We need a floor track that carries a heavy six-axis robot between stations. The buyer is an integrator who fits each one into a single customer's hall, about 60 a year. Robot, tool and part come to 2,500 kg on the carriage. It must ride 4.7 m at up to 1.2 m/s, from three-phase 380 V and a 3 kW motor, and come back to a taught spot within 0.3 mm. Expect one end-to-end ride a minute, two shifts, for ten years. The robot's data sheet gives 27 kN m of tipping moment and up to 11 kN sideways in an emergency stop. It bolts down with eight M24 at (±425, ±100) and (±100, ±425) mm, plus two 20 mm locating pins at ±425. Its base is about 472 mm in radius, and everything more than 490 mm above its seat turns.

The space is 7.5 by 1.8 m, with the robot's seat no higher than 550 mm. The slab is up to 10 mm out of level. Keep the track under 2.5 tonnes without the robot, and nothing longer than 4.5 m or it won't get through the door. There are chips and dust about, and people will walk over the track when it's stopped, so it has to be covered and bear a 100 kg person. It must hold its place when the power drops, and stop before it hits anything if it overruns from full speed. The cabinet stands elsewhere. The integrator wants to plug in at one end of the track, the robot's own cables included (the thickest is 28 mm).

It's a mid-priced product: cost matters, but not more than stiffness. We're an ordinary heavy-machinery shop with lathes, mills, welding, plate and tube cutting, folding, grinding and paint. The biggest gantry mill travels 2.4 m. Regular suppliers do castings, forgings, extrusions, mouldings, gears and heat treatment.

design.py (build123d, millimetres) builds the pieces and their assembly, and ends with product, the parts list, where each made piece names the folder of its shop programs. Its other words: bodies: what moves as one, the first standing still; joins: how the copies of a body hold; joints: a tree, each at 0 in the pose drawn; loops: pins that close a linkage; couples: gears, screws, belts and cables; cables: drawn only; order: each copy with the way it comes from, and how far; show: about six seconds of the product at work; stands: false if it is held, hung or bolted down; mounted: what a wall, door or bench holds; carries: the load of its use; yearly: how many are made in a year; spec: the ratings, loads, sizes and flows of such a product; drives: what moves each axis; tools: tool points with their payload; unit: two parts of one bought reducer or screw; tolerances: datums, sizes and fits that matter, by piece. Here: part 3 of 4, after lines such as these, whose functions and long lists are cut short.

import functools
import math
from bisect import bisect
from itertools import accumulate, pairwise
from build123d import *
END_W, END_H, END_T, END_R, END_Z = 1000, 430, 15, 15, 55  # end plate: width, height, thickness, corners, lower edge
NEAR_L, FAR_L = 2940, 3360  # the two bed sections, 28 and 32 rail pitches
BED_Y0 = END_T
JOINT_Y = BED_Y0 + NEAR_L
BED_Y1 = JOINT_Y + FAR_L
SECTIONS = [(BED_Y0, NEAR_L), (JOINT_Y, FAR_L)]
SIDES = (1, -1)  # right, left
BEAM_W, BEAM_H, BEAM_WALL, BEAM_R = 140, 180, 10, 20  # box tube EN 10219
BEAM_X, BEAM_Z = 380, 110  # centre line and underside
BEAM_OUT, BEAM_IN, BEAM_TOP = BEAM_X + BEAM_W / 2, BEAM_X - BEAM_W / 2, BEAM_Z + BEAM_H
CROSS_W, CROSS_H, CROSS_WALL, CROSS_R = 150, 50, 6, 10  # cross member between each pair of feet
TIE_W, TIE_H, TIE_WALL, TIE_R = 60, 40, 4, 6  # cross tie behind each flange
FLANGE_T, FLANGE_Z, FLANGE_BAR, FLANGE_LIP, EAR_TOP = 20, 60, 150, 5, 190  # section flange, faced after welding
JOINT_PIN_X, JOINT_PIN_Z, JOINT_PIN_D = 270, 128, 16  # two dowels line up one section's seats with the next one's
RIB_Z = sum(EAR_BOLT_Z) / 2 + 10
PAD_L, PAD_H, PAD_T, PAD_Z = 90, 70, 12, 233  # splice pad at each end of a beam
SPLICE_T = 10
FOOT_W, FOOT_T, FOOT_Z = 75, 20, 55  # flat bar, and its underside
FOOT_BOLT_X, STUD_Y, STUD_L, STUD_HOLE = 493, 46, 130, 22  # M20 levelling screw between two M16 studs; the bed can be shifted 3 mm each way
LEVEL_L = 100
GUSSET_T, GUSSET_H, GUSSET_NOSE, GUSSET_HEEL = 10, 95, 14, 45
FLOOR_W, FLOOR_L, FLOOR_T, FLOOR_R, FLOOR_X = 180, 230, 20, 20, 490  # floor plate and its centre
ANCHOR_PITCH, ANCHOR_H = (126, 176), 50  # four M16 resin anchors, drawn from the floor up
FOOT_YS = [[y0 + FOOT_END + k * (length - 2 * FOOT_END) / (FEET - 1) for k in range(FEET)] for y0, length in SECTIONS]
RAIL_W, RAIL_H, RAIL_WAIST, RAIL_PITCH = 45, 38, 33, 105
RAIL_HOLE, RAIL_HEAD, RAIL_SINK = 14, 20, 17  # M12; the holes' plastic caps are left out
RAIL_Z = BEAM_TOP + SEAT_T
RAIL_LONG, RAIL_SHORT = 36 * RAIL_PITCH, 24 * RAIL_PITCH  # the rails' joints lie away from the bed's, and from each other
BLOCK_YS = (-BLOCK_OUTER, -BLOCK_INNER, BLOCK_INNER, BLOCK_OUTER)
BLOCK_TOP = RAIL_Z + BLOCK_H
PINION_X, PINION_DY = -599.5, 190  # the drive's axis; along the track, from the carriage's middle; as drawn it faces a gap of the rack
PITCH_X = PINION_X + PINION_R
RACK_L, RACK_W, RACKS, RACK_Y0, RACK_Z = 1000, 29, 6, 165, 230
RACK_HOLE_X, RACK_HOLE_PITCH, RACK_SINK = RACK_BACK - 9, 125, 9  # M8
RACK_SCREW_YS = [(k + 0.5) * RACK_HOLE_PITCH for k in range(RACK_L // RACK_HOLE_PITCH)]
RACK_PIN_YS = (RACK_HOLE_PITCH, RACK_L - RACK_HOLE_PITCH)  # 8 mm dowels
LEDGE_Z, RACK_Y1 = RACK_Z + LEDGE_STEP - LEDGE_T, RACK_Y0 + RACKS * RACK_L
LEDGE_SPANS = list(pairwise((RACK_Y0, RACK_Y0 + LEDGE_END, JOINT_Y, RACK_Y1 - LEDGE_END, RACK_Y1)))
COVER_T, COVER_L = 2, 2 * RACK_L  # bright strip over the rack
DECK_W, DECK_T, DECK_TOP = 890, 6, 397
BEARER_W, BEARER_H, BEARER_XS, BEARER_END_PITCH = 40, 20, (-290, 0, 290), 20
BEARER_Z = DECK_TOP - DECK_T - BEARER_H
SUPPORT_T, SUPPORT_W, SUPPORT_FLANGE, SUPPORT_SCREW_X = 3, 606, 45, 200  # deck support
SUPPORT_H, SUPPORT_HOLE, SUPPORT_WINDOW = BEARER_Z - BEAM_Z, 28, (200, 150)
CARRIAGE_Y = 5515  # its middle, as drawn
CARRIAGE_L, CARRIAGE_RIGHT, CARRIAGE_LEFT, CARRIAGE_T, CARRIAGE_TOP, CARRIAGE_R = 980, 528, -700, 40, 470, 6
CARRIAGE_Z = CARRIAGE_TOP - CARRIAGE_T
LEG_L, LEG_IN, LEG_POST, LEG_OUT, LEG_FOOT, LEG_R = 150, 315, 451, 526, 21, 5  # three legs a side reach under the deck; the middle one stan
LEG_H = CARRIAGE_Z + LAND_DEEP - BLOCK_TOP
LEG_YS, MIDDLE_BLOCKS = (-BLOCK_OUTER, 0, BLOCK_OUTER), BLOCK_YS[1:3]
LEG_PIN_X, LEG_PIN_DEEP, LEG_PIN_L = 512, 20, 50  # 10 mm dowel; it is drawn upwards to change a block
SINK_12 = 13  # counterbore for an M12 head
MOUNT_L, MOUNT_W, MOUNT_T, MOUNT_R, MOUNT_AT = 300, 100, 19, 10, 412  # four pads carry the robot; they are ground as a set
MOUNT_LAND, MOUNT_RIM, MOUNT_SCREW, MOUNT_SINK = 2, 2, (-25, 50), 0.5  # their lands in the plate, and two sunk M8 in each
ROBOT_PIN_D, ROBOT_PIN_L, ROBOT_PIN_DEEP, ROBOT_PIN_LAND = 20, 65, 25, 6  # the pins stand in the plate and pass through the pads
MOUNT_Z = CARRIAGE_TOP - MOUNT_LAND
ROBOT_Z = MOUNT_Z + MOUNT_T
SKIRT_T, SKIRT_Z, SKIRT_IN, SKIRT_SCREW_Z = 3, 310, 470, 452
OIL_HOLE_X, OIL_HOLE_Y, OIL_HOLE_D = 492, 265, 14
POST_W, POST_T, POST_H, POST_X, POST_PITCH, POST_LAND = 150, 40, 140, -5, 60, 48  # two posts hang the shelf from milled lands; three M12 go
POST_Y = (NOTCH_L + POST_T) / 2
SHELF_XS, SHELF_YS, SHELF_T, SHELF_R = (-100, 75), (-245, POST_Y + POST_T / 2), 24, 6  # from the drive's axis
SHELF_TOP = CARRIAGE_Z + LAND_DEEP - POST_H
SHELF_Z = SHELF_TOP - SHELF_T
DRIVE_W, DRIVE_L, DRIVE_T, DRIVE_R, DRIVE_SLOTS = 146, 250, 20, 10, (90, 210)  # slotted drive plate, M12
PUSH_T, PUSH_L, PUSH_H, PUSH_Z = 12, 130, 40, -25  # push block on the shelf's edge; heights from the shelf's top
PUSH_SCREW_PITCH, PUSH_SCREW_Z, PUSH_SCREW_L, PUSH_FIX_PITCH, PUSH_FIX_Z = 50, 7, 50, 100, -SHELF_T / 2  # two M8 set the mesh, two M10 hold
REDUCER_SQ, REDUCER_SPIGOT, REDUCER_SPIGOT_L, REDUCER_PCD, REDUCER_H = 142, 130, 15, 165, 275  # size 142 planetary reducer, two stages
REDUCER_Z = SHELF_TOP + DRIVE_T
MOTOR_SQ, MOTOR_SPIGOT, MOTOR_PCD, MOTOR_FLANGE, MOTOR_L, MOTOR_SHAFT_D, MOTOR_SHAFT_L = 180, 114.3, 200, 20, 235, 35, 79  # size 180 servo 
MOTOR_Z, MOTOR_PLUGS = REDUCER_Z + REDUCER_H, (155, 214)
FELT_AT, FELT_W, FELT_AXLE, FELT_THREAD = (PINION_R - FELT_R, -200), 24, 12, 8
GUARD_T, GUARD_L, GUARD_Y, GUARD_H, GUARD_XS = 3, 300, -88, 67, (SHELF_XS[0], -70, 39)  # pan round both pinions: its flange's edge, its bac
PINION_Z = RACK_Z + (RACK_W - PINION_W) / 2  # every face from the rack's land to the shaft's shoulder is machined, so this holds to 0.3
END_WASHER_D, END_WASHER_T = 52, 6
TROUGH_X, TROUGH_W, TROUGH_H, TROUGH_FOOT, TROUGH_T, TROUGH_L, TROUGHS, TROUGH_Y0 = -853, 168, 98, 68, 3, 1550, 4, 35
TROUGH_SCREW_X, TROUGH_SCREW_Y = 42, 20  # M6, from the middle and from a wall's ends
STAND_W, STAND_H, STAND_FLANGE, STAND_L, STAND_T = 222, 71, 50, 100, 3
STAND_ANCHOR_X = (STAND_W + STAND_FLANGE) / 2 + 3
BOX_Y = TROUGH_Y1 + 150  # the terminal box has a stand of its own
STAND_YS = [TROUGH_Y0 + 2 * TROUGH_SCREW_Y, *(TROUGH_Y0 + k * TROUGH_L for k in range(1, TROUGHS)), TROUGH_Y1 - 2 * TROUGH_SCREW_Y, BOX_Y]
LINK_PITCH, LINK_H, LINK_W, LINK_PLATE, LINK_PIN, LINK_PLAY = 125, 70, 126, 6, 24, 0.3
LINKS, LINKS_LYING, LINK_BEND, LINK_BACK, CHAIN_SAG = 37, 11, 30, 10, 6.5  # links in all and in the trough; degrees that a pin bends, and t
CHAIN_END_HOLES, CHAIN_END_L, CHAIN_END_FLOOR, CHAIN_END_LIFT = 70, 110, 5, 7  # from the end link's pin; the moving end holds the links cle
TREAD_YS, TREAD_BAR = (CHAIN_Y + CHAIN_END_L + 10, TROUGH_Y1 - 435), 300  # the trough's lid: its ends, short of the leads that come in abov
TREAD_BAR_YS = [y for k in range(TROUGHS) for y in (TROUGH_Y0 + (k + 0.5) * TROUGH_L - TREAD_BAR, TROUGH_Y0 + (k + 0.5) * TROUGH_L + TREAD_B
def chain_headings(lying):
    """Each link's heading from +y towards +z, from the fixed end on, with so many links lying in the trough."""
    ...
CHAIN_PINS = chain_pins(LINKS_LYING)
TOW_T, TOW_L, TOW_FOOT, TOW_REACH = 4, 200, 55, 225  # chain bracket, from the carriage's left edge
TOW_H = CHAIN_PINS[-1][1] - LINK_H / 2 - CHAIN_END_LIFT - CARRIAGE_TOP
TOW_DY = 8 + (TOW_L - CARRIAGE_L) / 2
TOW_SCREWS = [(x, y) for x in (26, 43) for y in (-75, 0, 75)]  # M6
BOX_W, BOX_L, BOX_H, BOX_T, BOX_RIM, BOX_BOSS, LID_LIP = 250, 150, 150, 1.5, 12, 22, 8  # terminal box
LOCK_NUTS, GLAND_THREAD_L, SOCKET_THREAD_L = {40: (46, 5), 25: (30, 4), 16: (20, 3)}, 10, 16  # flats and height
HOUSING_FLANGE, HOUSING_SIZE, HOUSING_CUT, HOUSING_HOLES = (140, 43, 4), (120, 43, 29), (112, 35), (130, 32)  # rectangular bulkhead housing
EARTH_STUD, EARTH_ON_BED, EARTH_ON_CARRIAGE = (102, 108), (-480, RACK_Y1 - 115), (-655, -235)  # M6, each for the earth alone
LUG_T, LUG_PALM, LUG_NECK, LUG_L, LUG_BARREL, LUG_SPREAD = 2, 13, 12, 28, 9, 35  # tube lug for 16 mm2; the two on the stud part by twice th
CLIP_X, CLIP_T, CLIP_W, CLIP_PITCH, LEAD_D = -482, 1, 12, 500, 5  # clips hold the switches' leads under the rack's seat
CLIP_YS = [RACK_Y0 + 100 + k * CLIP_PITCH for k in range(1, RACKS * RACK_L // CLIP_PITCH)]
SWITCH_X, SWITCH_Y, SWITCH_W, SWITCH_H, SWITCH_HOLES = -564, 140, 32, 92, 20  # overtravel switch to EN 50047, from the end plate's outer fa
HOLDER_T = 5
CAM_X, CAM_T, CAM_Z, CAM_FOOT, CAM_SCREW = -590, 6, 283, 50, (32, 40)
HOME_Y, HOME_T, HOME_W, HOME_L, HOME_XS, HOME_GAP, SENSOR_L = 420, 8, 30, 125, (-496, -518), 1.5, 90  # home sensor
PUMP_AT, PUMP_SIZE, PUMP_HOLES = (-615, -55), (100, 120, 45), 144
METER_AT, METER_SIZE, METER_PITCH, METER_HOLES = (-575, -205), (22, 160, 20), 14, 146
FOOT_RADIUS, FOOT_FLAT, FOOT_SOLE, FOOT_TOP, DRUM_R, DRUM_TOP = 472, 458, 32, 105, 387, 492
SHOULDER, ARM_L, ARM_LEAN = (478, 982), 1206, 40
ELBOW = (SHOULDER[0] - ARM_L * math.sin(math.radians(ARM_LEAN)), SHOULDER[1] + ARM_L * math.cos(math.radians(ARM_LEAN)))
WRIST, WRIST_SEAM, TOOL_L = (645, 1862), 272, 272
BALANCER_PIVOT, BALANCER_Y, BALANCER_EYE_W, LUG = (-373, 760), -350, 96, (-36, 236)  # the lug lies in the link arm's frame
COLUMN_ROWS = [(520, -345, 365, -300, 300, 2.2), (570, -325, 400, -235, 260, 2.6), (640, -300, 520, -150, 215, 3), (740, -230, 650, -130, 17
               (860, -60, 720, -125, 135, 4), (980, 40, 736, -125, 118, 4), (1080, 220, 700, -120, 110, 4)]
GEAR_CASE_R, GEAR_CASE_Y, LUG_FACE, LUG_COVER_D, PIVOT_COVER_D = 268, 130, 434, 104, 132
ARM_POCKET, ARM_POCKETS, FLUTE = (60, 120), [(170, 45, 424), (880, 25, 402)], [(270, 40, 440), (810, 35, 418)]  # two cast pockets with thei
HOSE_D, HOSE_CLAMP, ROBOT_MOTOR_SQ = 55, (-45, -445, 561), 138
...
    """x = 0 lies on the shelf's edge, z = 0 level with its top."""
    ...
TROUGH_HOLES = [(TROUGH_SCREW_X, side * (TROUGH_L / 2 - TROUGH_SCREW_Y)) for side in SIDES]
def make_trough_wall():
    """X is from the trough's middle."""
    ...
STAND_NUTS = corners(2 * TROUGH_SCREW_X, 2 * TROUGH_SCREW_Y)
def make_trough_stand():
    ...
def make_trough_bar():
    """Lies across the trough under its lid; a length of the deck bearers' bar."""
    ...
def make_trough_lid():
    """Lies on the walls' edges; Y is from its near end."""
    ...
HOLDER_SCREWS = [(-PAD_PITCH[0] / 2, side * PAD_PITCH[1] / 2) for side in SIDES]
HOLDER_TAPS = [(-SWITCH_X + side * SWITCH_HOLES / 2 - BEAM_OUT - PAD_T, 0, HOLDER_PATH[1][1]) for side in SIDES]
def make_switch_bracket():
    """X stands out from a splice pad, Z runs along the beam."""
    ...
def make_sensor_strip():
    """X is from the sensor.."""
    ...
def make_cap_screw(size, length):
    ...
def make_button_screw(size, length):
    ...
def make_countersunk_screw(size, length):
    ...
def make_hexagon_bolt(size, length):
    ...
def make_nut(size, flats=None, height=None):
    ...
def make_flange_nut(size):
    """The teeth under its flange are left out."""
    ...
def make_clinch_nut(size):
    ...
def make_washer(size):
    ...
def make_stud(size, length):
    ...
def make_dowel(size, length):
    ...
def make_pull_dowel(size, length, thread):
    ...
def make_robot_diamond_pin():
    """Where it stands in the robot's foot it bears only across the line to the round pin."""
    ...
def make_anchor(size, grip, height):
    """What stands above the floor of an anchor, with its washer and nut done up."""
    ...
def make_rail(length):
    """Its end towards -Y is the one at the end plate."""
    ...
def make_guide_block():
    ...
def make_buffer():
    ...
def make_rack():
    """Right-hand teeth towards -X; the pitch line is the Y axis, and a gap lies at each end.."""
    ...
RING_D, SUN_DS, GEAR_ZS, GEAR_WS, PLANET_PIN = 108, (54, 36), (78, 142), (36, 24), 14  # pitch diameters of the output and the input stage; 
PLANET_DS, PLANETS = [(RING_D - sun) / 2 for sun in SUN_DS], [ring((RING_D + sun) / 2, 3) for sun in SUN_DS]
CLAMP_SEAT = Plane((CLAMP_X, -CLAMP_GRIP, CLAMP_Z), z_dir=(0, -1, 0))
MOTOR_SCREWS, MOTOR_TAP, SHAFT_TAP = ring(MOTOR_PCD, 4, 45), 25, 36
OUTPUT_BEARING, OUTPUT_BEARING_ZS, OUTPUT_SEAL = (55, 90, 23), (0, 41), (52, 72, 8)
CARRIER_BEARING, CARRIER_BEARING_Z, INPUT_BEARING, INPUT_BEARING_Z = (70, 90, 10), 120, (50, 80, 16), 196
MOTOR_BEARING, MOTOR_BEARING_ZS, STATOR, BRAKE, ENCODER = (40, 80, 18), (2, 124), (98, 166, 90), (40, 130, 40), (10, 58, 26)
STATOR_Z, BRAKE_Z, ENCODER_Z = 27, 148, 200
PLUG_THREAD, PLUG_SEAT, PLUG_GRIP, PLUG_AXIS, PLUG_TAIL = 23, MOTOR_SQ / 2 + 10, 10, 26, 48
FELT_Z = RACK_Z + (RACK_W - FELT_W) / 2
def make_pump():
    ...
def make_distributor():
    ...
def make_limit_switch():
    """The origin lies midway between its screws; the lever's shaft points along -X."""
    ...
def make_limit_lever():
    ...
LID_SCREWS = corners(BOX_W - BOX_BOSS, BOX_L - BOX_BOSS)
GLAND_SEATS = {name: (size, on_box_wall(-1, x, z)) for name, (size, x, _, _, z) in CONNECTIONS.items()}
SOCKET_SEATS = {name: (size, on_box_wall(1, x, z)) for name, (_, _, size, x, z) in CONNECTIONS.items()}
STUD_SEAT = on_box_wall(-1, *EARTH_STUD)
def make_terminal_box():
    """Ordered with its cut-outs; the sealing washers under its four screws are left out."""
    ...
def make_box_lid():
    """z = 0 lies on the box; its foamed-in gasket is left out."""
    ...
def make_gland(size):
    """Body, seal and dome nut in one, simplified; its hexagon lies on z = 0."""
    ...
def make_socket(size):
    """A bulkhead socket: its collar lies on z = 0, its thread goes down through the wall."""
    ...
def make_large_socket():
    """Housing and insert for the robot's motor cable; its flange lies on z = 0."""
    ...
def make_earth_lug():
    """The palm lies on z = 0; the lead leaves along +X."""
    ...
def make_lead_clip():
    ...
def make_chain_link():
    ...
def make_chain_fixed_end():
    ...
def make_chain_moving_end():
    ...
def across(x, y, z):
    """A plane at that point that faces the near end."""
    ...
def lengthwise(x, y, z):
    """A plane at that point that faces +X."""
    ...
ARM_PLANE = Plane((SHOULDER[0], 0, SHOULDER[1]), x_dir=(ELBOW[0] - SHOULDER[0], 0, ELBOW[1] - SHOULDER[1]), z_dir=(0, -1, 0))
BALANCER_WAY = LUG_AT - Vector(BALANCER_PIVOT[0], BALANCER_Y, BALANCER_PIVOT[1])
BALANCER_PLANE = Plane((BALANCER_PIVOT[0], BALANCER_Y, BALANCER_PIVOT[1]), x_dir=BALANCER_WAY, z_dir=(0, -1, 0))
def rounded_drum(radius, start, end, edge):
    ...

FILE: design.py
def make_robot_drum():
    with BuildPart() as drum:
        revolve(turned([(300, FOOT_TOP + 8), (DRUM_R, FOOT_TOP + 8), (DRUM_R, DRUM_TOP - 6), (DRUM_R - 6, DRUM_TOP), (300, DRUM_TOP)]), Axis.Z)
        with Locations((-DRUM_R, JUNCTION_Y, FOOT_TOP + 12)):  # the cover behind the junction box
            Box(2 * JUNCTION_COVER, 310, DRUM_TOP - FOOT_TOP - 32, align=UP)
            Box(75, 310, DRUM_TOP - FOOT_TOP - 32, align=(Align.MIN, Align.CENTER, Align.MIN))
    return drum.part


def make_robot_junction_box():
    with BuildPart() as box:
        with Locations((-DRUM_R - JUNCTION_COVER, JUNCTION_Y, 285)):
            Box(JUNCTION_OUT - JUNCTION_COVER, 290, 152, align=(Align.MAX, Align.CENTER, Align.CENTER))
        fillet(box.edges().filter_by(Axis.X), 12)
    return box.part


def make_robot_plug():
    """A hooded plug on the junction box; the origin is where its cable goes in."""
    with BuildPart() as plug:
        with Locations((-PLUG_X - DRUM_R - JUNCTION_OUT, 0, 15)):
            Box(128, 56, 115, align=(Align.MAX, Align.CENTER, Align.MIN))
        chamfer(plug.edges().filter_by(Axis.Y).group_by(Axis.X)[0], 12)
        Cylinder(17, 16, align=UP)
    return plug.part


def make_robot_column():
    with BuildPart() as column:
        revolve(turned([(0, DRUM_TOP - 40), (299.9, DRUM_TOP - 40), (299.9, DRUM_TOP + 0.1), (DRUM_R + 4, DRUM_TOP + 0.1), (DRUM_R + 4, DRUM_TOP + 22), (DRUM_R - 25, DRUM_TOP + 40), (0, DRUM_TOP + 40)]), Axis.Z)
        add(body(COLUMN_ROWS, end=(30, "flat"), draft=0, at=Plane((0, 0, 0), x_dir=(0, 0, 1), z_dir=(0, 1, 0))))
        with Locations(across(SHOULDER[0], 0, SHOULDER[1])):  # the gear case of the second axis
            add(rounded_drum(GEAR_CASE_R, -GEAR_CASE_Y, 149.9, 30))
            Cylinder(119.9, 190, align=UP)
        with BuildSketch(across(0, BALANCER_Y + 85, 0)):  # the counterbalance's bracket
            with Locations(BALANCER_PIVOT):
                Circle(62)
            Polygon((-425, 730), (-330, 520), (-120, 520), (-200, 790), (-373, 820), align=None)
        extrude(amount=-155)
        with Locations(across(BALANCER_PIVOT[0], BALANCER_Y + 49, BALANCER_PIVOT[1])):
            Cylinder(50, 40, align=DOWN)
            Cylinder(24.9, 95, align=UP)
        with Locations((-350, -50, 525)):  # seat for the resolver box
            Box(150, 130, 150, align=(Align.MIN, Align.CENTER, Align.MIN))
        with BuildSketch(across(SHOULDER[0], 60, SHOULDER[1])):  # stop lug
            Polygon((150, 215), (290, 45), (262, -20), (100, 100), align=None)
        extrude(amount=160)
        with Locations(across(SHOULDER[0], -20, SHOULDER[1])):  # seats for the stops' buffers
            with PolarLocations(GEAR_CASE_R, 2, -18, 146):
                Box(36, 50, 80)
        with Locations((HOSE_CLAMP[0], HOSE_CLAMP[1] - 20, DRUM_TOP + 6)):  # tab for the hose's clamp
            Box(60, 120, HOSE_CLAMP[2] - HOSE_D / 2 - DRUM_TOP - 18, align=(Align.CENTER, Align.MIN, Align.MIN))
    return column.part


def make_robot_hose_clamp():
    """The hose runs along X."""
    with BuildPart() as clamp:
        with BuildSketch(Plane.YZ):
            Circle(HOSE_D / 2 + 8)
            Rectangle(40, HOSE_D / 2 + 12, align=(Align.CENTER, Align.MAX))
            Rectangle(14, HOSE_D / 2 + 22, align=(Align.CENTER, Align.MIN))
            Circle(HOSE_D / 2 + 1, mode=Mode.SUBTRACT)
        extrude(amount=16, both=True)
    return clamp.part


def make_robot_resolver_box():
    with BuildPart() as box:
        with Locations((-350, 20, 545)):
            Box(95, 250, 150, align=(Align.MAX, Align.CENTER, Align.MIN))
        chamfer(box.edges().filter_by(Axis.Y).group_by(Axis.X)[0], 25)
    return box.part


def make_robot_motor(side=ROBOT_MOTOR_SQ, length=210):
    with BuildPart() as motor:
        with BuildSketch() as frame:
            Rectangle(side, side)
            chamfer(frame.vertices(), side * 0.14)
        extrude(amount=length - 14)
        Cylinder(side * 0.36, length, align=UP)
        Cylinder(14, length + 18, align=UP)  # cap over the shaft's end, for turning it by hand
    return motor.part


def make_robot_link_arm():
    """X runs from the second axis to the third, Z towards the near end."""
    with BuildPart() as arm:
        add(body(ARM_ROWS, draft=0))
        add(rounded_drum(238, 150, 310, 45))
        with Locations((ARM_L, 0, 0)):
            add(rounded_drum(183, 175, 403, 14))
        with BuildSketch(Plane.XY.offset(392)):  # the counterbalance's lug
            with Locations(LUG):
                Circle(84)
            Polygon((LUG[0] + 5, LUG[1] + 84), (LUG[0] - 10, LUG[1] - 83), (170, 90), (260, 240), align=None)
        extrude(amount=LUG_FACE - 392)
        with Locations((-25, -20, 440)):  # scoop round the hose's way in
            Sphere(135, mode=Mode.SUBTRACT)
        with Locations((0, 0, 240)):
            Cylinder(48, 200, align=UP, mode=Mode.SUBTRACT)
        with Locations((ARM_L, 0, 290)):
            Cone(135, 160, 130, align=UP, mode=Mode.SUBTRACT)
        with BuildSketch(Plane.XY.offset(-BALANCER_Y - 41)):  # room for the piston rod
            with Locations(LUG):
                Circle(62)
                Polygon((30, -30), (250, 120), (0, 300), (-300, 0), (-130, -220), align=None)
        extrude(amount=82, mode=Mode.SUBTRACT)
        with Locations((*LUG, -BALANCER_Y - 38)):
            Cylinder(24.9, LUG_FACE + BALANCER_Y + 38, align=UP)
        with BuildSketch(*[Plane(floor) for floor in ARM_POCKETS]):
            RectangleRounded(*ARM_POCKET, 8)
        extrude(amount=40, mode=Mode.SUBTRACT)
        start, end = (Vector(p) + Vector(0, 0, 32) for p in FLUTE)
        with BuildSketch(Plane(start, x_dir=end - start, z_dir=(end - start).cross(Vector(0, 0, 1)))):
            with BuildLine():
                length = (end - start).length
                Polyline((-20, 30), (-20, 0), (length + 20, 0), (length + 20, 30))
                ThreePointArc((length + 20, 30), (length / 2, 46), (-20, 30))
            make_face()
        revolve(axis=Axis(start, end - start), mode=Mode.SUBTRACT)
        with Locations((0, 0, 150)):
            Cylinder(120, 40.1, align=UP, mode=Mode.SUBTRACT)
        with Locations((ARM_L, 0, 175)):
            Cylinder(100, 40.1, align=UP, mode=Mode.SUBTRACT)
    return arm.part


def make_robot_pin_cover():
    """Over the pin of the counterbalance's rod, with its four screws."""
    with BuildPart() as cover:
        Cylinder(LUG_COVER_D / 2, 6, align=UP)
        Cylinder(16, 12, align=UP)
        with PolarLocations(35, 4, 45):
            Cylinder(8, 14, align=UP)
    return cover.part


def make_robot_pivot_cover():
    """Over the counterbalance's pivot, with its grease nipple."""
    with BuildPart() as cover:
        Cylinder(PIVOT_COVER_D / 2, 8, align=UP)
        chamfer(cover.edges().group_by(Axis.Z)[-1], 3)
        Cylinder(9, 18, align=UP)
    return cover.part


def make_robot_balancer():
    """Cylinder and two gas accumulators; X runs from its pivot to the rod's."""
    with BuildPart() as balancer:
        Cylinder(74, BALANCER_EYE_W)
        with Locations(lengthwise(50, 0, 0)):
            Cylinder(47, 400, align=UP)
        with Locations(lengthwise(390, 0, 0)):
            Cylinder(72, 80, align=UP)
        for y in (138, -128):
            with BuildSketch() as bottle:
                with Locations((165, y)):
                    Rectangle(250, 78, align=Align.MIN)
                fillet(bottle.vertices().group_by(Axis.Y)[-1], 48)
            revolve(axis=Axis((0, y, 0), (1, 0, 0)))
            with Locations(lengthwise(405, y * 0.8, 0)):
                Box(120, 44, 45, align=UP)
        with Locations((290, 0, 0)):
            Box(110, 200, 60)
        with Locations((432, 95, 15)):  # pressure gauge
            Cylinder(30, 65, align=UP)
        with Locations(lengthwise(40, 0, 0)):
            Cylinder(26, 440, align=UP, mode=Mode.SUBTRACT)
        Hole(25)
    return balancer.part


def make_robot_balancer_rod():
    with BuildPart() as rod:
        with Locations((BALANCER_WAY.length, 0, 0)):
            Cylinder(52, 76)
        with Locations(lengthwise(BALANCER_WAY.length, 0, 0)):
            Cylinder(25.9, 590, align=DOWN)
        with Locations((BALANCER_WAY.length, 0, 0)):
            Hole(25)
    return rod.part


def make_robot_forearm():
    """Z is from the fourth axis."""
    with BuildPart() as forearm:
        add(body([(*row, 0) for row in FOREARM_ROWS], draft=0))
        with Locations(across(ELBOW[0], 175, ELBOW[1] - WRIST[1])):
            Cylinder(200, 349.9, align=UP)
            Cylinder(99.9, 390, align=UP)
        with Locations(lengthwise(WRIST_SEAM, 0, 0)):
            Cylinder(135, 22, align=DOWN)
            Cylinder(80, 40.1, align=DOWN, mode=Mode.SUBTRACT)
        for x, z in ((-500, 240), (-330, -205)):  # lugs for the third axis's stops
            with Locations((x, 0, z)):
                Box(44, 90, 70)
    return forearm.part


def make_robot_wrist():
    """The origin is the wrist's centre."""
    with BuildPart() as wrist:
        add(body([(*row, 0) for row in WRIST_ROWS], draft=0))
        with Locations(across(0, 0, 0)):
            Cylinder(118, 292)
        fillet([e for e in wrist.edges().filter_by(GeomType.CIRCLE) if abs(abs(e.arc_center.Y) - 146) < 0.1], 3)
        with Locations(lengthwise(WRIST_SEAM - WRIST[0] + 0.1, 0, 0)):
            Cylinder(126, 20, align=UP)
            Cylinder(79.9, 40, align=DOWN)
            with PolarLocations(124, 16, 11):  # the heads of the screws round its seam
                Cylinder(9, 34, align=UP)
        Box(390, 190, 300, mode=Mode.SUBTRACT)
        with Locations(across(0, 0, 0)):
            Cylinder(50, 250, mode=Mode.SUBTRACT)
    return wrist.part


def make_robot_hand():
    with BuildPart() as hand:
        with Locations(across(0, 0, 0)):
            Cylinder(108, 189.8)
            Cylinder(49.9, 249.8)
        Cylinder(92, TOOL_L - 52, align=DOWN)
        with Locations((0, 0, 52 - TOOL_L)):
            Cylinder(60, 30.1, align=UP, mode=Mode.SUBTRACT)
    return hand.part


def make_robot_flange():
    with BuildPart() as flange:
        revolve(turned([(0, 82), (59.9, 82), (59.9, 51.9), (88, 51.9), (88, 22), (102, 14), (102, 0), (40, 0), (40, 8), (0, 8)]), Axis.Z)
        with Locations(*ring(160, 6)):
            Hole(5, 14)
    return flange.part


# ================================================================ where every copy sits
X, Y, Z = Vector(1, 0, 0), Vector(0, 1, 0), Vector(0, 0, 1)
ALONG, ABOUT, UPRIGHT = Rot(0, 0, 90), Rot(0, 0, 180), Rot(90, 0, 0)


def facing(point, way):
    """A place whose Z points that way: a screw's head stands towards it."""
    return Plane(point, z_dir=way).location


def sided(side):
    return Rot(0, 0, 0) if side > 0 else ABOUT


SECTION_ENDS = [Pos(0, y0 + far * length, 0) * sided(1 - 2 * far) for y0, length in SECTIONS for far in (0, 1)]  # Y looks into the section
TRACK_ENDS = SECTION_ENDS[::3]
CROSS_YS = FOOT_YS[0] + FOOT_YS[1]
FOOT_PLACES = [Pos(0, y, 0) * sided(side) for y in CROSS_YS for side in SIDES]
FOOT_TOP_Z = FOOT_Z + FOOT_T
PAD_YS = [y for y0, length in SECTIONS for y in (y0 + FLANGE_T + PAD_L / 2, y0 + length - FLANGE_T - PAD_L / 2)]
PAD_FACES = [(BEAM_OUT, 1)] * 4 + [(-BEAM_OUT, -1), (-BEAM_IN, 1), (-BEAM_IN, 1), (-BEAM_OUT, -1)]  # at the joint the rack is in the way on the left
on_beam = lambda x, way, y: Plane((x, y, PAD_Z), x_dir=Y * way, z_dir=X * way).location
SPLICES = [on_beam(x + PAD_T, 1, JOINT_Y) for x in (BEAM_OUT, -BEAM_IN)]
RACK_PLACES = [Pos(PITCH_X, RACK_Y0 + k * RACK_L, RACK_Z) for k in range(RACKS)]
COVER_PLACES = [Pos(PITCH_X, RACK_Y0 + (k + 0.5) * COVER_L, RACK_Z + RACK_W) for k in range(RACKS * RACK_L // COVER_L)]
DECK_PLACES = [Pos(0, y0, DECK_TOP - DECK_T) for y0, _ in SECTIONS]
CARRIAGE = Pos(0, CARRIAGE_Y, 0)
TOP = CARRIAGE * Pos(0, 0, CARRIAGE_TOP)
leg_places = lambda ys: [CARRIAGE * Pos(0, y, BLOCK_TOP) * sided(side) for side in SIDES for y in ys]
MOUNT_PLACES = [CARRIAGE * Rot(0, 0, 90 * k) * Pos(MOUNT_AT, 0, MOUNT_Z) for k in range(4)]
PIN_PLACES = [CARRIAGE * Pos(x, y, MOUNT_Z - ROBOT_PIN_DEEP) for x, y in ROBOT_PINS]
DRIVE = Pos(PINION_X, CARRIAGE_Y + PINION_DY, 0)
REDUCER, MOTOR = DRIVE * Pos(0, 0, REDUCER_Z), DRIVE * Pos(0, 0, MOTOR_Z)

PLUG_PLACES = [MOTOR * Plane((-PLUG_SEAT, 0, z), x_dir=Z, z_dir=-X).location for z in MOTOR_PLUGS]
FELT, PUSH = DRIVE * Pos(*FELT_AT, FELT_Z), DRIVE * Pos(SHELF_XS[0], 0, SHELF_TOP)
TOW = TOP * Pos(CARRIAGE_LEFT, TOW_DY, 0)
WALL_PLACES = [Pos(TROUGH_X, TROUGH_Y0 + (k + 0.5) * TROUGH_L, STAND_H) * sided(side) for k in range(TROUGHS) for side in SIDES]
TREAD_BARS = [Pos(TROUGH_X, y, STAND_H + TROUGH_H - BEARER_H) for y in TREAD_BAR_YS]
BOX = Pos(TROUGH_X, BOX_Y, STAND_H)
on_box = lambda seats, size: [BOX * seat.location for thread, seat in seats.values() if thread == size]
socket_for = lambda name: [BOX * SOCKET_SEATS[name][1].location]
LARGE_SOCKET, = on_box(SOCKET_SEATS, None)
HOLDERS = [Plane((-BEAM_OUT - PAD_T, y, PAD_Z), x_dir=-X, z_dir=Y * way).location for y, way in ((PAD_YS[0], 1), (PAD_YS[-1], -1))]
SWITCH_YS = (SWITCH_Y, BED_Y1 + END_T - SWITCH_Y)
HOME_Z = LEDGE_Z - HOME_T
CLIP_PLACES = [Pos(CLIP_X, y, LEDGE_Z) for y in CLIP_YS]
STUD = BOX * STUD_SEAT.location
STUD_LUGS = [STUD * Pos(0, 0, LUG_T * k) * Rot(0, 0, side * LUG_SPREAD - 90) for k, side in enumerate(SIDES)]
BED_LUG, CARRIAGE_LUG = Plane((*EARTH_ON_BED, LEDGE_Z), x_dir=-X, z_dir=-Z).location, TOP * Pos(*EARTH_ON_CARRIAGE, 0) * ABOUT
CHAIN_ENDS = [Pos(TROUGH_X, *CHAIN_PINS[k]) for k in (0, -1)]
LINK_PLACES = [Pos(TROUGH_X, *pin) * Rot(heading, 0, 0) for pin, heading in zip(CHAIN_PINS, chain_headings(LINKS_LYING))]
ROBOT = CARRIAGE * Pos(0, 0, ROBOT_Z)
faces_oil = lambda y: math.copysign(1, math.copysign(OIL_HOLE_Y, y) - y)  # a block's fitting looks towards the nearer oil hole
FIXED_END_BOLTS = [CHAIN_ENDS[0] * Pos(x, y, CHAIN_END_FLOOR - LINK_H / 2) for x, y in corners(2 * TROUGH_SCREW_X, 2 * TROUGH_SCREW_Y, (0, CHAIN_END_HOLES))]
BEARER_BOLTS = [Pos(x, y + SUPPORT_HOLE, BEARER_Z + BEARER_H) for y in CROSS_YS for x in BEARER_XS]
under = lambda bolts, grip: [bolt * facing((0, 0, -grip), -Z) for bolt in bolts]
GUARD_Z = SHELF_Z - GUARD_H
FOREARM, HAND = ROBOT * Pos(0, 0, WRIST[1]), ROBOT * Pos(WRIST[0], 0, WRIST[1])

PLACES = {
    "Near beam": [Pos(side * BEAM_X, BED_Y0 + NEAR_L / 2, BEAM_Z + BEAM_H / 2) * ALONG for side in SIDES],
    "Far beam": [Pos(side * BEAM_X, JOINT_Y + FAR_L / 2, BEAM_Z + BEAM_H / 2) * ALONG for side in SIDES],
    "Cross member": [Pos(0, y, BEAM_Z - CROSS_H / 2) for y in CROSS_YS],
    "Cross tie": [end * Pos(0, FLANGE_T + TIE_W / 2, BEAM_Z - TIE_H / 2) for end in SECTION_ENDS],
    "Section flange": [end * Pos(0, FLANGE_T, 0) * UPRIGHT for end in SECTION_ENDS],
    "Ear rib": [end * Pos(side * BEAM_OUT, FLANGE_T, RIB_Z) * Rot(0, 90 - 90 * side, 0) for end in SECTION_ENDS for side in SIDES],
    "Splice pad": [on_beam(x, way, y) for (x, way), y in zip(PAD_FACES, PAD_YS * 2)],
    "Near rail seat": [Pos(side * BEAM_X, BED_Y0 + NEAR_L * k / 4, BEAM_TOP) * Rot(0, 0, 90 * side) for side in SIDES for k in (1, 3)],
    "Far rail seat": [Pos(side * BEAM_X, JOINT_Y + FAR_L * k / 4, BEAM_TOP) * Rot(0, 0, 90 * side) for side in SIDES for k in (1, 3)],
    "End rack seat": [Pos(0, start, RACK_Z) for start, _ in LEDGE_SPANS[::3]],
    "Near rack seat": [Pos(0, LEDGE_SPANS[1][0], RACK_Z)],
    "Far rack seat": [Pos(0, LEDGE_SPANS[2][0], RACK_Z)],
    "Foot": [foot * Pos(BEAM_OUT, 0, FOOT_Z) for foot in FOOT_PLACES],
    "Foot web": [foot * Plane((BEAM_OUT, 0, FOOT_TOP_Z), x_dir=Y, z_dir=X).location for foot in FOOT_PLACES],
    "Foot gusset": [foot * Pos(BEAM_OUT, side * (CROSS_W + GUSSET_T) / 2, FOOT_Z) * UPRIGHT for foot in FOOT_PLACES for side in SIDES],
    "Floor plate": [foot * Pos(FLOOR_X, 0, 0) for foot in FOOT_PLACES],
    "Floor anchor": [foot * Pos(FLOOR_X + x, y, 0) for foot in FOOT_PLACES for x, y in FLOOR_ANCHORS],
    "Hold-down stud": [foot * Pos(FOOT_BOLT_X, side * STUD_Y, STUD_L + 1) for foot in FOOT_PLACES for side in SIDES],
    "Hold-down nut": [foot * Pos(FOOT_BOLT_X, side * STUD_Y, FOOT_TOP_Z) for foot in FOOT_PLACES for side in SIDES],
    "Levelling screw": [foot * Pos(FOOT_BOLT_X, 0, FLOOR_T + LEVEL_L) for foot in FOOT_PLACES],
    "Levelling nut": [foot * Pos(FOOT_BOLT_X, 0, FOOT_TOP_Z) for foot in FOOT_PLACES],
    "Joint dowel": [facing((x, JOINT_Y - FLANGE_T, z), Y) for x, z in JOINT_PINS],
    "Joint bolt": [facing((x, JOINT_Y - FLANGE_T, z), -Y) for x, z in EAR_BOLTS],
    "Joint nut": [facing((x, JOINT_Y + FLANGE_T, z), Y) for x, z in EAR_BOLTS],
    "Splice plate": SPLICES,
    "Splice screw": [plate * Pos(x, y, SPLICE_T) for plate in SPLICES for x, y in SPLICE_HOLES],
    "Long rail": [Pos(BEAM_X, BED_Y0 + RAIL_LONG / 2, RAIL_Z), Pos(-BEAM_X, BED_Y1 - RAIL_LONG / 2, RAIL_Z) * ABOUT],
    "Short rail": [Pos(BEAM_X, BED_Y1 - RAIL_SHORT / 2, RAIL_Z) * ABOUT, Pos(-BEAM_X, BED_Y0 + RAIL_SHORT / 2, RAIL_Z)],
    "Rail screw": [Pos(side * BEAM_X, (BED_Y0 + BED_Y1) / 2 + y, RAIL_Z + RAIL_H - RAIL_SINK) for side in SIDES for y in rail_holes(NEAR_L + FAR_L)],
    "Rack": RACK_PLACES,
    "Rack screw": [rack * Pos(RACK_HOLE_X, y, RACK_W - RACK_SINK) for rack in RACK_PLACES for y in RACK_SCREW_YS],
    "Rack dowel": [rack * Pos(RACK_HOLE_X, y, -16) for rack in RACK_PLACES for y in RACK_PIN_YS],
    "Rack cover": COVER_PLACES,
    "Rack cover screw": [cover * Pos(x, y, COVER_T) for cover in COVER_PLACES for x, y in COVER_HOLES],
    "Deck support": [Pos(0, y, BEAM_Z) * ALONG for y in CROSS_YS],
    "Support screw": [Pos(side * SUPPORT_SCREW_X, y - SUPPORT_HOLE, BEAM_Z + SUPPORT_T) for y in CROSS_YS for side in SIDES],
    "Near deck bearer": [Pos(x, BED_Y0, BEARER_Z) for x in BEARER_XS],
    "Far deck bearer": [Pos(x, JOINT_Y, BEARER_Z) for x in BEARER_XS],
    "Bearer screw": BEARER_BOLTS,
    "Bearer nut": under(BEARER_BOLTS, BEARER_H + SUPPORT_T),
    "Near deck panel": DECK_PLACES[:1],
    "Far deck panel": DECK_PLACES[1:],
    "Deck screw": [panel * Pos(x, y, DECK_T) for panel, holes in zip(DECK_PLACES, DECK_HOLES) for x, y in holes],
    "End plate": [end * UPRIGHT for end in TRACK_ENDS],
    "End bolt": [end * facing((x, -END_T - WASHER[20][2], z), -Y) for end in TRACK_ENDS for x, z in END_BOLTS],
    "End washer": [end * facing((x, -END_T, z), -Y) for end in TRACK_ENDS for x, z in END_BOLTS],
    "Ear bolt": [end * facing((x, -END_T - WASHER[16][2], z), -Y) for end in TRACK_ENDS for x, z in EAR_BOLTS],
    "Ear washer": [end * facing((x, -END_T, z), -Y) for end in TRACK_ENDS for x, z in EAR_BOLTS],
    "Ear nut": [end * facing((x, FLANGE_T, z), Y) for end in TRACK_ENDS for x, z in EAR_BOLTS],
    "Bearer end screw": [end * facing((x, -END_T, z), -Y) for end in TRACK_ENDS for x, z in BEARER_ENDS],
    "Buffer": [end * facing((x, 0, z), Y) for end in TRACK_ENDS for x, z in BUFFERS],
    "Buffer nut": [end * facing((x, -END_T, z), -Y) for end in TRACK_ENDS for x, z in BUFFERS],
    "Switch bracket": HOLDERS,
    "Switch bracket screw": [holder * facing((HOLDER_T, y, z), X) for holder in HOLDERS for z, y in HOLDER_SCREWS],
    "Limit switch": [Pos(SWITCH_X, y, PAD_Z) for y in SWITCH_YS],
    "Limit lever": [Pos(SWITCH_X, y, PAD_Z) for y in SWITCH_YS],
    "Switch screw": [holder * facing((x, y, z - HOLDER_T / 2 - SWITCH_W), -Z) for holder in HOLDERS for x, y, z in HOLDER_TAPS],
    "Sensor strip": [Pos(CAM_X, HOME_Y, HOME_Z)],
    "Sensor strip screw": [facing((x, HOME_Y, HOME_Z), -Z) for x in HOME_XS],
    "Home sensor": [Pos(CAM_X, HOME_Y, CAM_Z - HOME_GAP)],
    "Sensor nut": [Pos(CAM_X, HOME_Y, HOME_Z + HOME_T)],
    "Lead clip": CLIP_PLACES,
    "Clip screw": under(CLIP_PLACES, CLIP_T),
    "Trough stand": [Pos(TROUGH_X, y, 0) for y in STAND_YS],
    "Stand anchor": [Pos(TROUGH_X + side * STAND_ANCHOR_X, y, 0) for y in STAND_YS for side in SIDES],
    "Trough wall": WALL_PLACES,
    "Trough screw": [wall * Pos(x, y, TROUGH_T) for wall in WALL_PLACES for x, y in TROUGH_HOLES] + [BOX * Pos(x, y, BOX_T) for x, y in STAND_NUTS],
    "Trough nut": [facing((TROUGH_X + x, at + y, STAND_H - STAND_T), -Z) for at in STAND_YS for x, y in STAND_NUTS],
    "Trough bar": TREAD_BARS,
    "Trough bar screw": [bar * facing((side * TROUGH_W / 2, 0, BEARER_H / 2), X * side) for bar in TREAD_BARS for side in SIDES],
    "Trough lid": [Pos(TROUGH_X, TREAD_YS[0], STAND_H + TROUGH_H)],
    "Trough lid screw": [bar * Pos(0, 0, BEARER_H + DECK_T) for bar in TREAD_BARS],
    "Terminal box": [BOX],
    "Box lid": [BOX * Pos(0, 0, BOX_H)],
    "Lid screw": [BOX * Pos(x, y, BOX_H + BOX_T) for x, y in LID_SCREWS],
    "Large socket": [LARGE_SOCKET],
    "Large socket screw": [LARGE_SOCKET * Pos(x, y, HOUSING_FLANGE[2]) for x, y in corners(*HOUSING_HOLES)],
    "Large socket nut": under([LARGE_SOCKET * Pos(x, y) for x, y in corners(*HOUSING_HOLES)], BOX_T),
    "Medium socket": socket_for("motor power"),
    "Data socket": socket_for("robot data"),
    "Feedback socket": socket_for("motor feedback"),
    "Medium socket nut": under(on_box(SOCKET_SEATS, 25), BOX_T),
    "Small socket": socket_for("near limit") + socket_for("far limit"),
    "Pump socket": socket_for("pump"),
    "Home socket": socket_for("home"),
    "Small socket nut": under(on_box(SOCKET_SEATS, 16), BOX_T),
    "Large gland": on_box(GLAND_SEATS, 40),
    "Large gland nut": under(on_box(GLAND_SEATS, 40), BOX_T),
    "Medium gland": on_box(GLAND_SEATS, 25),
    "Medium gland nut": under(on_box(GLAND_SEATS, 25), BOX_T),
    "Small gland": on_box(GLAND_SEATS, 16),
    "Small gland nut": under(on_box(GLAND_SEATS, 16), BOX_T),
    "Earth stud": [STUD_LUGS[1] * Pos(0, 0, LUG_T)],
    "Earth nut": under([STUD], BOX_T),
    "Earth lug": [*STUD_LUGS, BED_LUG, CARRIAGE_LUG],
    "Earth screw": [lug * Pos(0, 0, LUG_T) for lug in (BED_LUG, CARRIAGE_LUG)],
    "Chain fixed end": CHAIN_ENDS[:1],
    "Fixed end screw": FIXED_END_BOLTS,
    "Fixed end nut": under(FIXED_END_BOLTS, CHAIN_END_FLOOR + TROUGH_T),
    "Chain link": LINK_PLACES,
}
ON_CARRIAGE = {
    "Guide block": [CARRIAGE * Pos(side * BEAM_X, y, RAIL_Z) * sided(faces_oil(y)) for side in SIDES for y in BLOCK_YS],
    "Leg": leg_places(LEG_YS[::2]),
    "Middle leg": leg_places([0]),
    "Block screw": [place * Pos(x, y, LEG_FOOT - SINK_12) for place in leg_places([0]) for x, y in block_screws(BLOCK_YS)],
    "Carriage plate": [CARRIAGE * Pos(0, 0, CARRIAGE_Z)],
    "Leg screw": [TOP * Pos(x, y, -SINK_12) for x, y in PLATE_LEG_SCREWS],
    "Leg dowel": [place * Pos(LEG_PIN_X, 0, LEG_H - LEG_PIN_DEEP) for place in leg_places(LEG_YS[::2]) + leg_places([0])],
    "Robot pad": MOUNT_PLACES,
    "Robot pad screw": [pad * Pos(x, y, MOUNT_T - MOUNT_SINK) for pad in MOUNT_PLACES for x, y in MOUNT_SCREWS],
    "Robot pin": PIN_PLACES[:1],
    "Robot diamond pin": PIN_PLACES[1:],
    "Right skirt": [Plane((0, CARRIAGE_Y, SKIRT_SCREW_Z), x_dir=Y, z_dir=X).location],
    "Left skirt": [Plane((0, CARRIAGE_Y, SKIRT_SCREW_Z), x_dir=-Y, z_dir=-X).location],
    "Skirt screw": [CARRIAGE * Pos(0, 0, CARRIAGE_Z) * face.offset(SKIRT_T).location for side in SIDES for face in SKIRT_FACES[side]],
    "Trip cam": [CARRIAGE * Pos(CAM_X, 0, CARRIAGE_Z) * sided(end) for end in SIDES],
    "Cam screw": [CARRIAGE * facing((x, y, CARRIAGE_Z - CAM_T), -Z) for x, y in CAM_POINTS],
    "Chain bracket": [TOW],
    "Chain bracket screw": [TOW * Pos(x, y, TOW_T) for x, y in TOW_SCREWS],
    "Chain moving end": CHAIN_ENDS[1:],
    "Moving end screw": [TOW * Pos(x, y, TOW_H + CHAIN_END_LIFT + CHAIN_END_FLOOR) for x, y in TOW_CHAIN_SCREWS],
    "Moving end nut": [TOW * facing((x, y, TOW_H - TOW_T), -Z) for x, y in TOW_CHAIN_SCREWS],
    "Oil pump": [TOP * Pos(*PUMP_AT, 0)],
    "Pump screw": [TOP * Pos(x, y, 4) for x, y in PUMP_POINTS],
    "Oil distributor": [TOP * Pos(*METER_AT, 0)],
    "Distributor screw": [TOP * Pos(x, y, METER_SIZE[2]) for x, y in METER_POINTS],
    "Drive post": [DRIVE * Pos(POST_X, side * POST_Y, SHELF_TOP) for side in SIDES],
    "Drive shelf": [DRIVE * Pos(0, 0, SHELF_Z)],
    "Post screw": [TOP * Pos(x, y, -SINK_12) for x, y in PLATE_POST_SCREWS],
    "Drive plate": [DRIVE * Pos(0, 0, SHELF_TOP)],
    "Drive plate screw": [REDUCER * Pos(x, y, WASHER[12][2]) for x, y in DRIVE_SCREWS],
    "Drive plate washer": [REDUCER * Pos(x, y, 0) for x, y in DRIVE_SCREWS],
    "Push block": [PUSH],
    "Push block screw": [PUSH * facing((-PUSH_T, y, z), -X) for y, z in PUSH_FIXINGS],
    "Push screw": [DRIVE * facing((-DRIVE_W / 2 - PUSH_SCREW_L, y, SHELF_TOP + z), -X) for y, z in PUSH_SCREWS],
    "Push nut": [PUSH * facing((-PUSH_T, y, z), -X) for y, z in PUSH_SCREWS],
    "Pinion guard": [DRIVE * Pos(0, GUARD_Y, GUARD_Z)],
    "Guard screw": [DRIVE * facing((x, y, GUARD_Z + GUARD_H - GUARD_T), -Z) for x, y in GUARD_SCREWS],
    "Felt axle": [FELT],
    "Reducer housing": [REDUCER],
    "Reducer output bearing": [REDUCER * Pos(0, 0, z) for z in OUTPUT_BEARING_ZS],
    "Reducer seal": [REDUCER * Pos(0, 0, 1 - REDUCER_SPIGOT_L)],
    "Reducer carrier bearing": [REDUCER * Pos(0, 0, CARRIER_BEARING_Z)],
    "Reducer input bearing": [REDUCER * Pos(0, 0, INPUT_BEARING_Z)],
    "Reducer screw": [DRIVE * facing((x, y, SHELF_TOP + SINK_10), -Z) for x, y in REDUCER_SCREWS],
    "Motor housing": [MOTOR],
    "Motor stator": [MOTOR * Pos(0, 0, STATOR_Z)],
    "Motor bearing": [MOTOR * Pos(0, 0, z) for z in MOTOR_BEARING_ZS],
    "Motor brake": [MOTOR * Pos(0, 0, BRAKE_Z)],
    "Motor encoder": [MOTOR * Pos(0, 0, ENCODER_Z)],
    "Motor screw": [MOTOR * Pos(x, y, MOTOR_FLANGE) for x, y in MOTOR_SCREWS],
    "Motor plug": PLUG_PLACES[:1],
    "Feedback plug": PLUG_PLACES[1:],
    "Robot foot": [ROBOT],
    "Robot drum": [ROBOT],
    "Robot junction box": [ROBOT],
    "Robot plug": [ROBOT * Pos(PLUG_X, y, PLUG_Z) for y in PLUG_YS],
    "Robot bolt": [ROBOT * Pos(x, y, FOOT_SOLE + WASHER[24][2]) for x, y in ROBOT_BOLTS],
    "Robot washer": [ROBOT * Pos(x, y, FOOT_SOLE) for x, y in ROBOT_BOLTS],
}
ON_PINION = {
    "Pinion": [DRIVE * Pos(0, 0, PINION_Z)],
    "Pinion washer": [DRIVE * Pos(0, 0, PINION_Z - END_WASHER_T)],
    "Pinion screw": [DRIVE * facing((0, 0, PINION_Z - END_WASHER_T), -Z)],
    "Reducer output": [REDUCER],
    "Reducer planet": [REDUCER * Pos(x, y, GEAR_ZS[0]) for x, y in PLANETS[0]],
}
PLACES |= ON_CARRIAGE | ON_PINION | {
    "Felt pinion": [FELT],
    "Reducer carrier": [REDUCER],
    "Reducer input planet": [REDUCER * Pos(x, y, GEAR_ZS[1]) for x, y in PLANETS[1]],
    "Reducer sun": [REDUCER],
    "Motor rotor": [MOTOR],
    "Clamp screw": [REDUCER * CLAMP_SEAT.location],
    "Robot column": [ROBOT],
    "Robot resolver box": [ROBOT],
    "Robot link arm": [ROBOT * ARM_PLANE.location],
    "Robot hose clamp": [ROBOT * Pos(*HOSE_CLAMP)],
    "Robot pin cover": [ROBOT * ARM_PLANE.location * Pos(*LUG, LUG_FACE)],
    "Robot pivot cover": [ROBOT * BALANCER_PLANE.location * Pos(0, 0, BALANCER_EYE_W / 2)],
    "Robot balancer": [ROBOT * BALANCER_PLANE.location],
    "Robot balancer rod": [ROBOT * BALANCER_PLANE.location],
    "Robot forearm": [FOREARM],
    "Robot motor": [ROBOT * facing((SHOULDER[0], GEAR_CASE_Y, SHOULDER[1]), Y), ROBOT * facing((ELBOW[0], 175, ELBOW[1]), Y)]
    + [FOREARM * Plane((FOREARM_ROWS[0][0], 0, z), x_dir=Y, z_dir=-X).location for z in (135, -26, -187)],
    "Robot wrist": [HAND],
    "Robot hand": [HAND],
    "Robot flange": [HAND * Pos(0, 0, -TOOL_L)],
}


def placed(name, piece):
    return [place * piece for place in PLACES[name]]


# screws on the carriage and in the drive go in with medium thread locker
STANDARD = {
    "Levelling screw": f"ISO4017 M20x{LEVEL_L}", "Levelling nut": "ISO4032 M20", "Joint bolt": "ISO4762 M16x60", "Joint nut": "ISO4032 M16", "Joint dowel": f"ISO2338 {JOINT_PIN_D}x{2 * FLANGE_T}",
    "Splice screw": "ISO4762 M10x20", "Rail screw": "ISO4762 M12x35", "Rack screw": "ISO4762 M8x35", "Rack dowel": "ISO2338 8x40", "Rack cover screw": "ISO7380 M5x10",
    "Support screw": "ISO4762 M6x12", "Bearer screw": "ISO10642 M6x30", "Deck screw": "ISO10642 M5x25", "End bolt": "ISO4762 M20x40", "End washer": "ISO7089 M20",
    "Ear bolt": "ISO4762 M16x60", "Ear washer": "ISO7089 M16", "Ear nut": "ISO4032 M16", "Bearer end screw": "ISO10642 M5x25", "Buffer nut": "ISO4032 M12",
    "Switch bracket screw": "ISO4762 M10x16", "Switch screw": "ISO4762 M4x40", "Sensor strip screw": "ISO4762 M6x16", "Trough screw": "ISO7380 M6x10", "Fixed end screw": "ISO7380 M6x12",
    "Trough bar screw": "ISO7380 M6x12", "Trough lid screw": "ISO7380 M6x20",
    "Block screw": "ISO4762 M12x25", "Leg screw": "ISO4762 M12x50", "Robot pad screw": "ISO10642 M8x35", "Skirt screw": "ISO7380 M6x10",
    "Cam screw": "ISO4762 M6x16", "Chain bracket screw": "ISO4762 M6x12", "Moving end screw": "ISO7380 M6x20", "Pump screw": "ISO4762 M6x12", "Distributor screw": "ISO4762 M6x30",
    "Post screw": "ISO4762 M12x180", "Drive plate screw": "ISO4762 M12x40", "Drive plate washer": "ISO7089 M12", "Push block screw": "ISO4762 M10x30",
    "Push screw": f"ISO4017 M8x{PUSH_SCREW_L}", "Push nut": "ISO4032 M8", "Reducer screw": "ISO4762 M10x25", "Motor screw": "ISO4762 M12x40", "Robot bolt": "ISO4017 M24x90",
    "Robot washer": "ISO7089 M24", "Pinion screw": "ISO4762 M16x35", "Clamp screw": "ISO4762 M8x25",
    "Lid screw": "ISO7380 M6x10", "Large socket screw": "ISO4762 M4x12", "Large socket nut": "ISO4032 M4",
    "Guard screw": "ISO7380 M6x10", "Clip screw": "ISO7380 M6x10", "Earth screw": "ISO4762 M6x12", "Earth stud": "ISO4762 M6x25",
    "Bearer nut": "CLINCH M6", "Trough nut": "CLINCH M6", "Fixed end nut": "CLINCH M6", "Moving end nut": "CLINCH M6",
}


@functools.cache
def make_standard(name):
    standard, sizes = name.split()
    kinds = {"ISO4762": make_cap_screw, "ISO7380": make_button_screw, "ISO10642": make_countersunk_screw, "ISO4017": make_hexagon_bolt,
             "ISO4032": make_nut, "ISO7089": make_washer, "ISO2338": make_dowel, "CLINCH": make_clinch_nut}
    return kinds[standard](*map(int, sizes.lstrip("M").split("x")))


if __name__ == "__main__":
    assembly = Compound(children=[
        *placed("Near beam", make_near_beam()),  # Near beam
        *placed("Far beam", make_far_beam()),  # Far beam
        *placed("Cross member", make_cross_member()),  # Cross member
        *placed("Cross tie", make_cross_tie()),  # Cross tie
        *placed("Section flange", make_section_flange()),  # Section flange
        *placed("Ear rib", make_ear_rib()),  # Ear rib
        *placed("Splice pad", make_splice_pad()),  # Splice pad
        *placed("Near rail seat", make_near_rail_seat()),  # Near rail seat
        *placed("Far rail seat", make_far_rail_seat()),  # Far rail seat
        *placed("End rack seat", make_end_rack_seat()),  # End rack seat
        *placed("Near rack seat", make_near_rack_seat()),  # Near rack seat
        *placed("Far rack seat", make_far_rack_seat()),  # Far rack seat
        *placed("Foot", make_foot()),  # Foot
        *placed("Foot web", make_foot_web()),  # Foot web

        *placed("Foot gusset", make_foot_gusset()),  # Foot gusset
        *placed("Floor plate", make_floor_plate()),  # Floor plate
        *placed("Floor anchor", make_anchor(16, FLOOR_T, ANCHOR_H)),  # Floor anchor
        *placed("Hold-down stud", make_stud(16, STUD_L)),  # Hold-down stud
        *placed("Hold-down nut", make_flange_nut(16)),  # Hold-down nut
        *placed("Levelling screw", make_standard(STANDARD["Levelling screw"])),  # Levelling screw
        *placed("Levelling nut", make_standard(STANDARD["Levelling nut"])),  # Levelling nut
        *placed("Joint dowel", make_standard(STANDARD["Joint dowel"])),  # Joint dowel
        *placed("Joint bolt", make_standard(STANDARD["Joint bolt"])),  # Joint bolt
        *placed("Joint nut", make_standard(STANDARD["Joint nut"])),  # Joint nut
        *placed("Splice plate", make_splice_plate()),  # Splice plate
        *placed("Splice screw", make_standard(STANDARD["Splice screw"])),  # Splice screw
        *placed("Long rail", make_rail(RAIL_LONG)),  # Long rail
        *placed("Short rail", make_rail(RAIL_SHORT)),  # Short rail
        *placed("Rail screw", make_standard(STANDARD["Rail screw"])),  # Rail screw
        *placed("Rack", make_rack()),  # Rack
        *placed("Rack screw", make_standard(STANDARD["Rack screw"])),  # Rack screw
        *placed("Rack dowel", make_standard(STANDARD["Rack dowel"])),  # Rack dowel
        *placed("Rack cover", make_rack_cover()),  # Rack cover
        *placed("Rack cover screw", make_standard(STANDARD["Rack cover screw"])),  # Rack cover screw
        *placed("Deck support", make_deck_support()),  # Deck support
        *placed("Support screw", make_standard(STANDARD["Support screw"])),  # Support screw
        *placed("Near deck bearer", make_near_deck_bearer()),  # Near deck bearer
        *placed("Far deck bearer", make_far_deck_bearer()),  # Far deck bearer
        *placed("Bearer screw", make_standard(STANDARD["Bearer screw"])),  # Bearer screw
        *placed("Bearer nut", make_standard(STANDARD["Bearer nut"])),  # Bearer nut
        *placed("Near deck panel", make_near_deck_panel()),  # Near deck panel
        *placed("Far deck panel", make_far_deck_panel()),  # Far deck panel
        *placed("Deck screw", make_standard(STANDARD["Deck screw"])),  # Deck screw
        *placed("End plate", make_end_plate()),  # End plate
        *placed("End bolt", make_standard(STANDARD["End bolt"])),  # End bolt
        *placed("End washer", make_standard(STANDARD["End washer"])),  # End washer
        *placed("Ear bolt", make_standard(STANDARD["Ear bolt"])),  # Ear bolt
        *placed("Ear washer", make_standard(STANDARD["Ear washer"])),  # Ear washer
        *placed("Ear nut", make_standard(STANDARD["Ear nut"])),  # Ear nut
        *placed("Bearer end screw", make_standard(STANDARD["Bearer end screw"])),  # Bearer end screw
        *placed("Buffer", make_buffer()),  # Buffer
        *placed("Buffer nut", make_standard(STANDARD["Buffer nut"])),  # Buffer nut
        *placed("Switch bracket", make_switch_bracket()),  # Switch bracket
        *placed("Switch bracket screw", make_standard(STANDARD["Switch bracket screw"])),  # Switch bracket screw
        *placed("Limit switch", make_limit_switch()),  # Limit switch
        *placed("Limit lever", make_limit_lever()),  # Limit lever
        *placed("Switch screw", make_standard(STANDARD["Switch screw"])),  # Switch screw
        *placed("Sensor strip", make_sensor_strip()),  # Sensor strip
        *placed("Sensor strip screw", make_standard(STANDARD["Sensor strip screw"])),  # Sensor strip screw
        *placed("Home sensor", make_stud(12, SENSOR_L)),  # Home sensor
        *placed("Sensor nut", make_nut(12, 17, 4)),  # Sensor nut
        *placed("Lead clip", make_lead_clip()),  # Lead clip
        *placed("Clip screw", make_standard(STANDARD["Clip screw"])),  # Clip screw
        *placed("Trough stand", make_trough_stand()),  # Trough stand
        *placed("Stand anchor", make_anchor(8, STAND_T, 18)),  # Stand anchor
        *placed("Trough wall", make_trough_wall()),  # Trough wall
        *placed("Trough screw", make_standard(STANDARD["Trough screw"])),  # Trough screw
        *placed("Trough nut", make_standard(STANDARD["Trough nut"])),  # Trough nut
        *placed("Trough bar", make_trough_bar()),  # Trough bar
        *placed("Trough bar screw", make_standard(STANDARD["Trough bar screw"])),  # Trough bar screw
        *placed("Trough lid", make_trough_lid()),  # Trough lid
        *placed("Trough lid screw", make_standard(STANDARD["Trough lid screw"])),  # Trough lid screw
        *placed("Terminal box", make_terminal_box()),  # Terminal box
        *placed("Box lid", make_box_lid()),  # Box lid
        *placed("Lid screw", make_standard(STANDARD["Lid screw"])),  # Lid screw
        *placed("Large socket", make_large_socket()),  # Large socket
        *placed("Large socket screw", make_standard(STANDARD["Large socket screw"])),  # Large socket screw
        *placed("Large socket nut", make_standard(STANDARD["Large socket nut"])),  # Large socket nut
        *placed("Medium socket", make_socket(25)),  # Medium socket
        *placed("Data socket", make_socket(25)),  # Data socket
        *placed("Feedback socket", make_socket(25)),  # Feedback socket
        *placed("Medium socket nut", make_nut(25, *LOCK_NUTS[25])),  # Medium socket nut
        *placed("Small socket", make_socket(16)),  # Small socket
        *placed("Pump socket", make_socket(16)),  # Pump socket
        *placed("Home socket", make_socket(16)),  # Home socket
        *placed("Small socket nut", make_nut(16, *LOCK_NUTS[16])),  # Small socket nut
        *placed("Large gland", make_gland(40)),  # Large gland
        *placed("Large gland nut", make_nut(40, *LOCK_NUTS[40])),  # Large gland nut
        *placed("Medium gland", make_gland(25)),  # Medium gland
        *placed("Medium gland nut", make_nut(25, *LOCK_NUTS[25])),  # Medium gland nut
        *placed("Small gland", make_gland(16)),  # Small gland
        *placed("Small gland nut", make_nut(16, *LOCK_NUTS[16])),  # Small gland nut
        *placed("Earth stud", make_standard(STANDARD["Earth stud"])),  # Earth stud
        *placed("Earth nut", make_flange_nut(6)),  # Earth nut
        *placed("Earth lug", make_earth_lug()),  # Earth lug
        *placed("Earth screw", make_standard(STANDARD["Earth screw"])),  # Earth screw
        *placed("Chain fixed end", make_chain_fixed_end()),  # Chain fixed end
        *placed("Fixed end screw", make_standard(STANDARD["Fixed end screw"])),  # Fixed end screw
        *placed("Fixed end nut", make_standard(STANDARD["Fixed end nut"])),  # Fixed end nut
        *placed("Chain link", make_chain_link()),  # Chain link
        *placed("Guide block", make_guide_block()),  # Guide block
        *placed("Leg", make_leg()),  # Leg
        *placed("Middle leg", make_middle_leg()),  # Middle leg
        *placed("Block screw", make_standard(STANDARD["Block screw"])),  # Block screw
        *placed("Carriage plate", make_carriage_plate()),  # Carriage plate
        *placed("Leg screw", make_standard(STANDARD["Leg screw"])),  # Leg screw
        *placed("Leg dowel", make_pull_dowel(10, LEG_PIN_L, 6)),  # Leg dowel
        *placed("Robot pad", make_robot_pad()),  # Robot pad
        *placed("Robot pad screw", make_standard(STANDARD["Robot pad screw"])),  # Robot pad screw
        *placed("Robot pin", make_pull_dowel(ROBOT_PIN_D, ROBOT_PIN_L, 8)),  # Robot pin
        *placed("Robot diamond pin", make_robot_diamond_pin()),  # Robot diamond pin
        *placed("Right skirt", make_right_skirt()),  # Right skirt
        *placed("Left skirt", make_left_skirt()),  # Left skirt
        *placed("Skirt screw", make_standard(STANDARD["Skirt screw"])),  # Skirt screw
        *placed("Trip cam", make_trip_cam()),  # Trip cam
        *placed("Cam screw", make_standard(STANDARD["Cam screw"])),  # Cam screw
        *placed("Chain bracket", make_chain_bracket()),  # Chain bracket
        *placed("Chain bracket screw", make_standard(STANDARD["Chain bracket screw"])),  # Chain bracket screw
        *placed("Chain moving end", make_chain_moving_end()),  # Chain moving end
        *placed("Moving end screw", make_standard(STANDARD["Moving end screw"])),  # Moving end screw
        *placed("Moving end nut", make_standard(STANDARD["Moving end nut"])),  # Moving end nut
        *placed("Oil pump", make_pump()),  # Oil pump
        *placed("Pump screw", make_standard(STANDARD["Pump screw"])),  # Pump screw
        *placed("Oil distributor", make_distributor()),  # Oil distributor
        *placed("Distributor screw", make_standard(STANDARD["Distributor screw"])),  # Distributor screw
        *placed("Drive post", make_drive_post()),  # Drive post
        *placed("Drive shelf", make_drive_shelf()),  # Drive shelf
        *placed("Post screw", make_standard(STANDARD["Post screw"])),  # Post screw
        *placed("Drive plate", make_drive_plate()),  # Drive plate
        *placed("Drive plate screw", make_standard(STANDARD["Drive plate screw"])),  # Drive plate screw
        *placed("Drive plate washer", make_standard(STANDARD["Drive plate washer"])),  # Drive plate washer
        *placed("Push block", make_push_block()),  # Push block
        *placed("Push block screw", make_standard(STANDARD["Push block screw"])),  # Push block screw
        *placed("Push screw", make_standard(STANDARD["Push screw"])),  # Push screw
        *placed("Push nut", make_standard(STANDARD["Push nut"])),  # Push nut
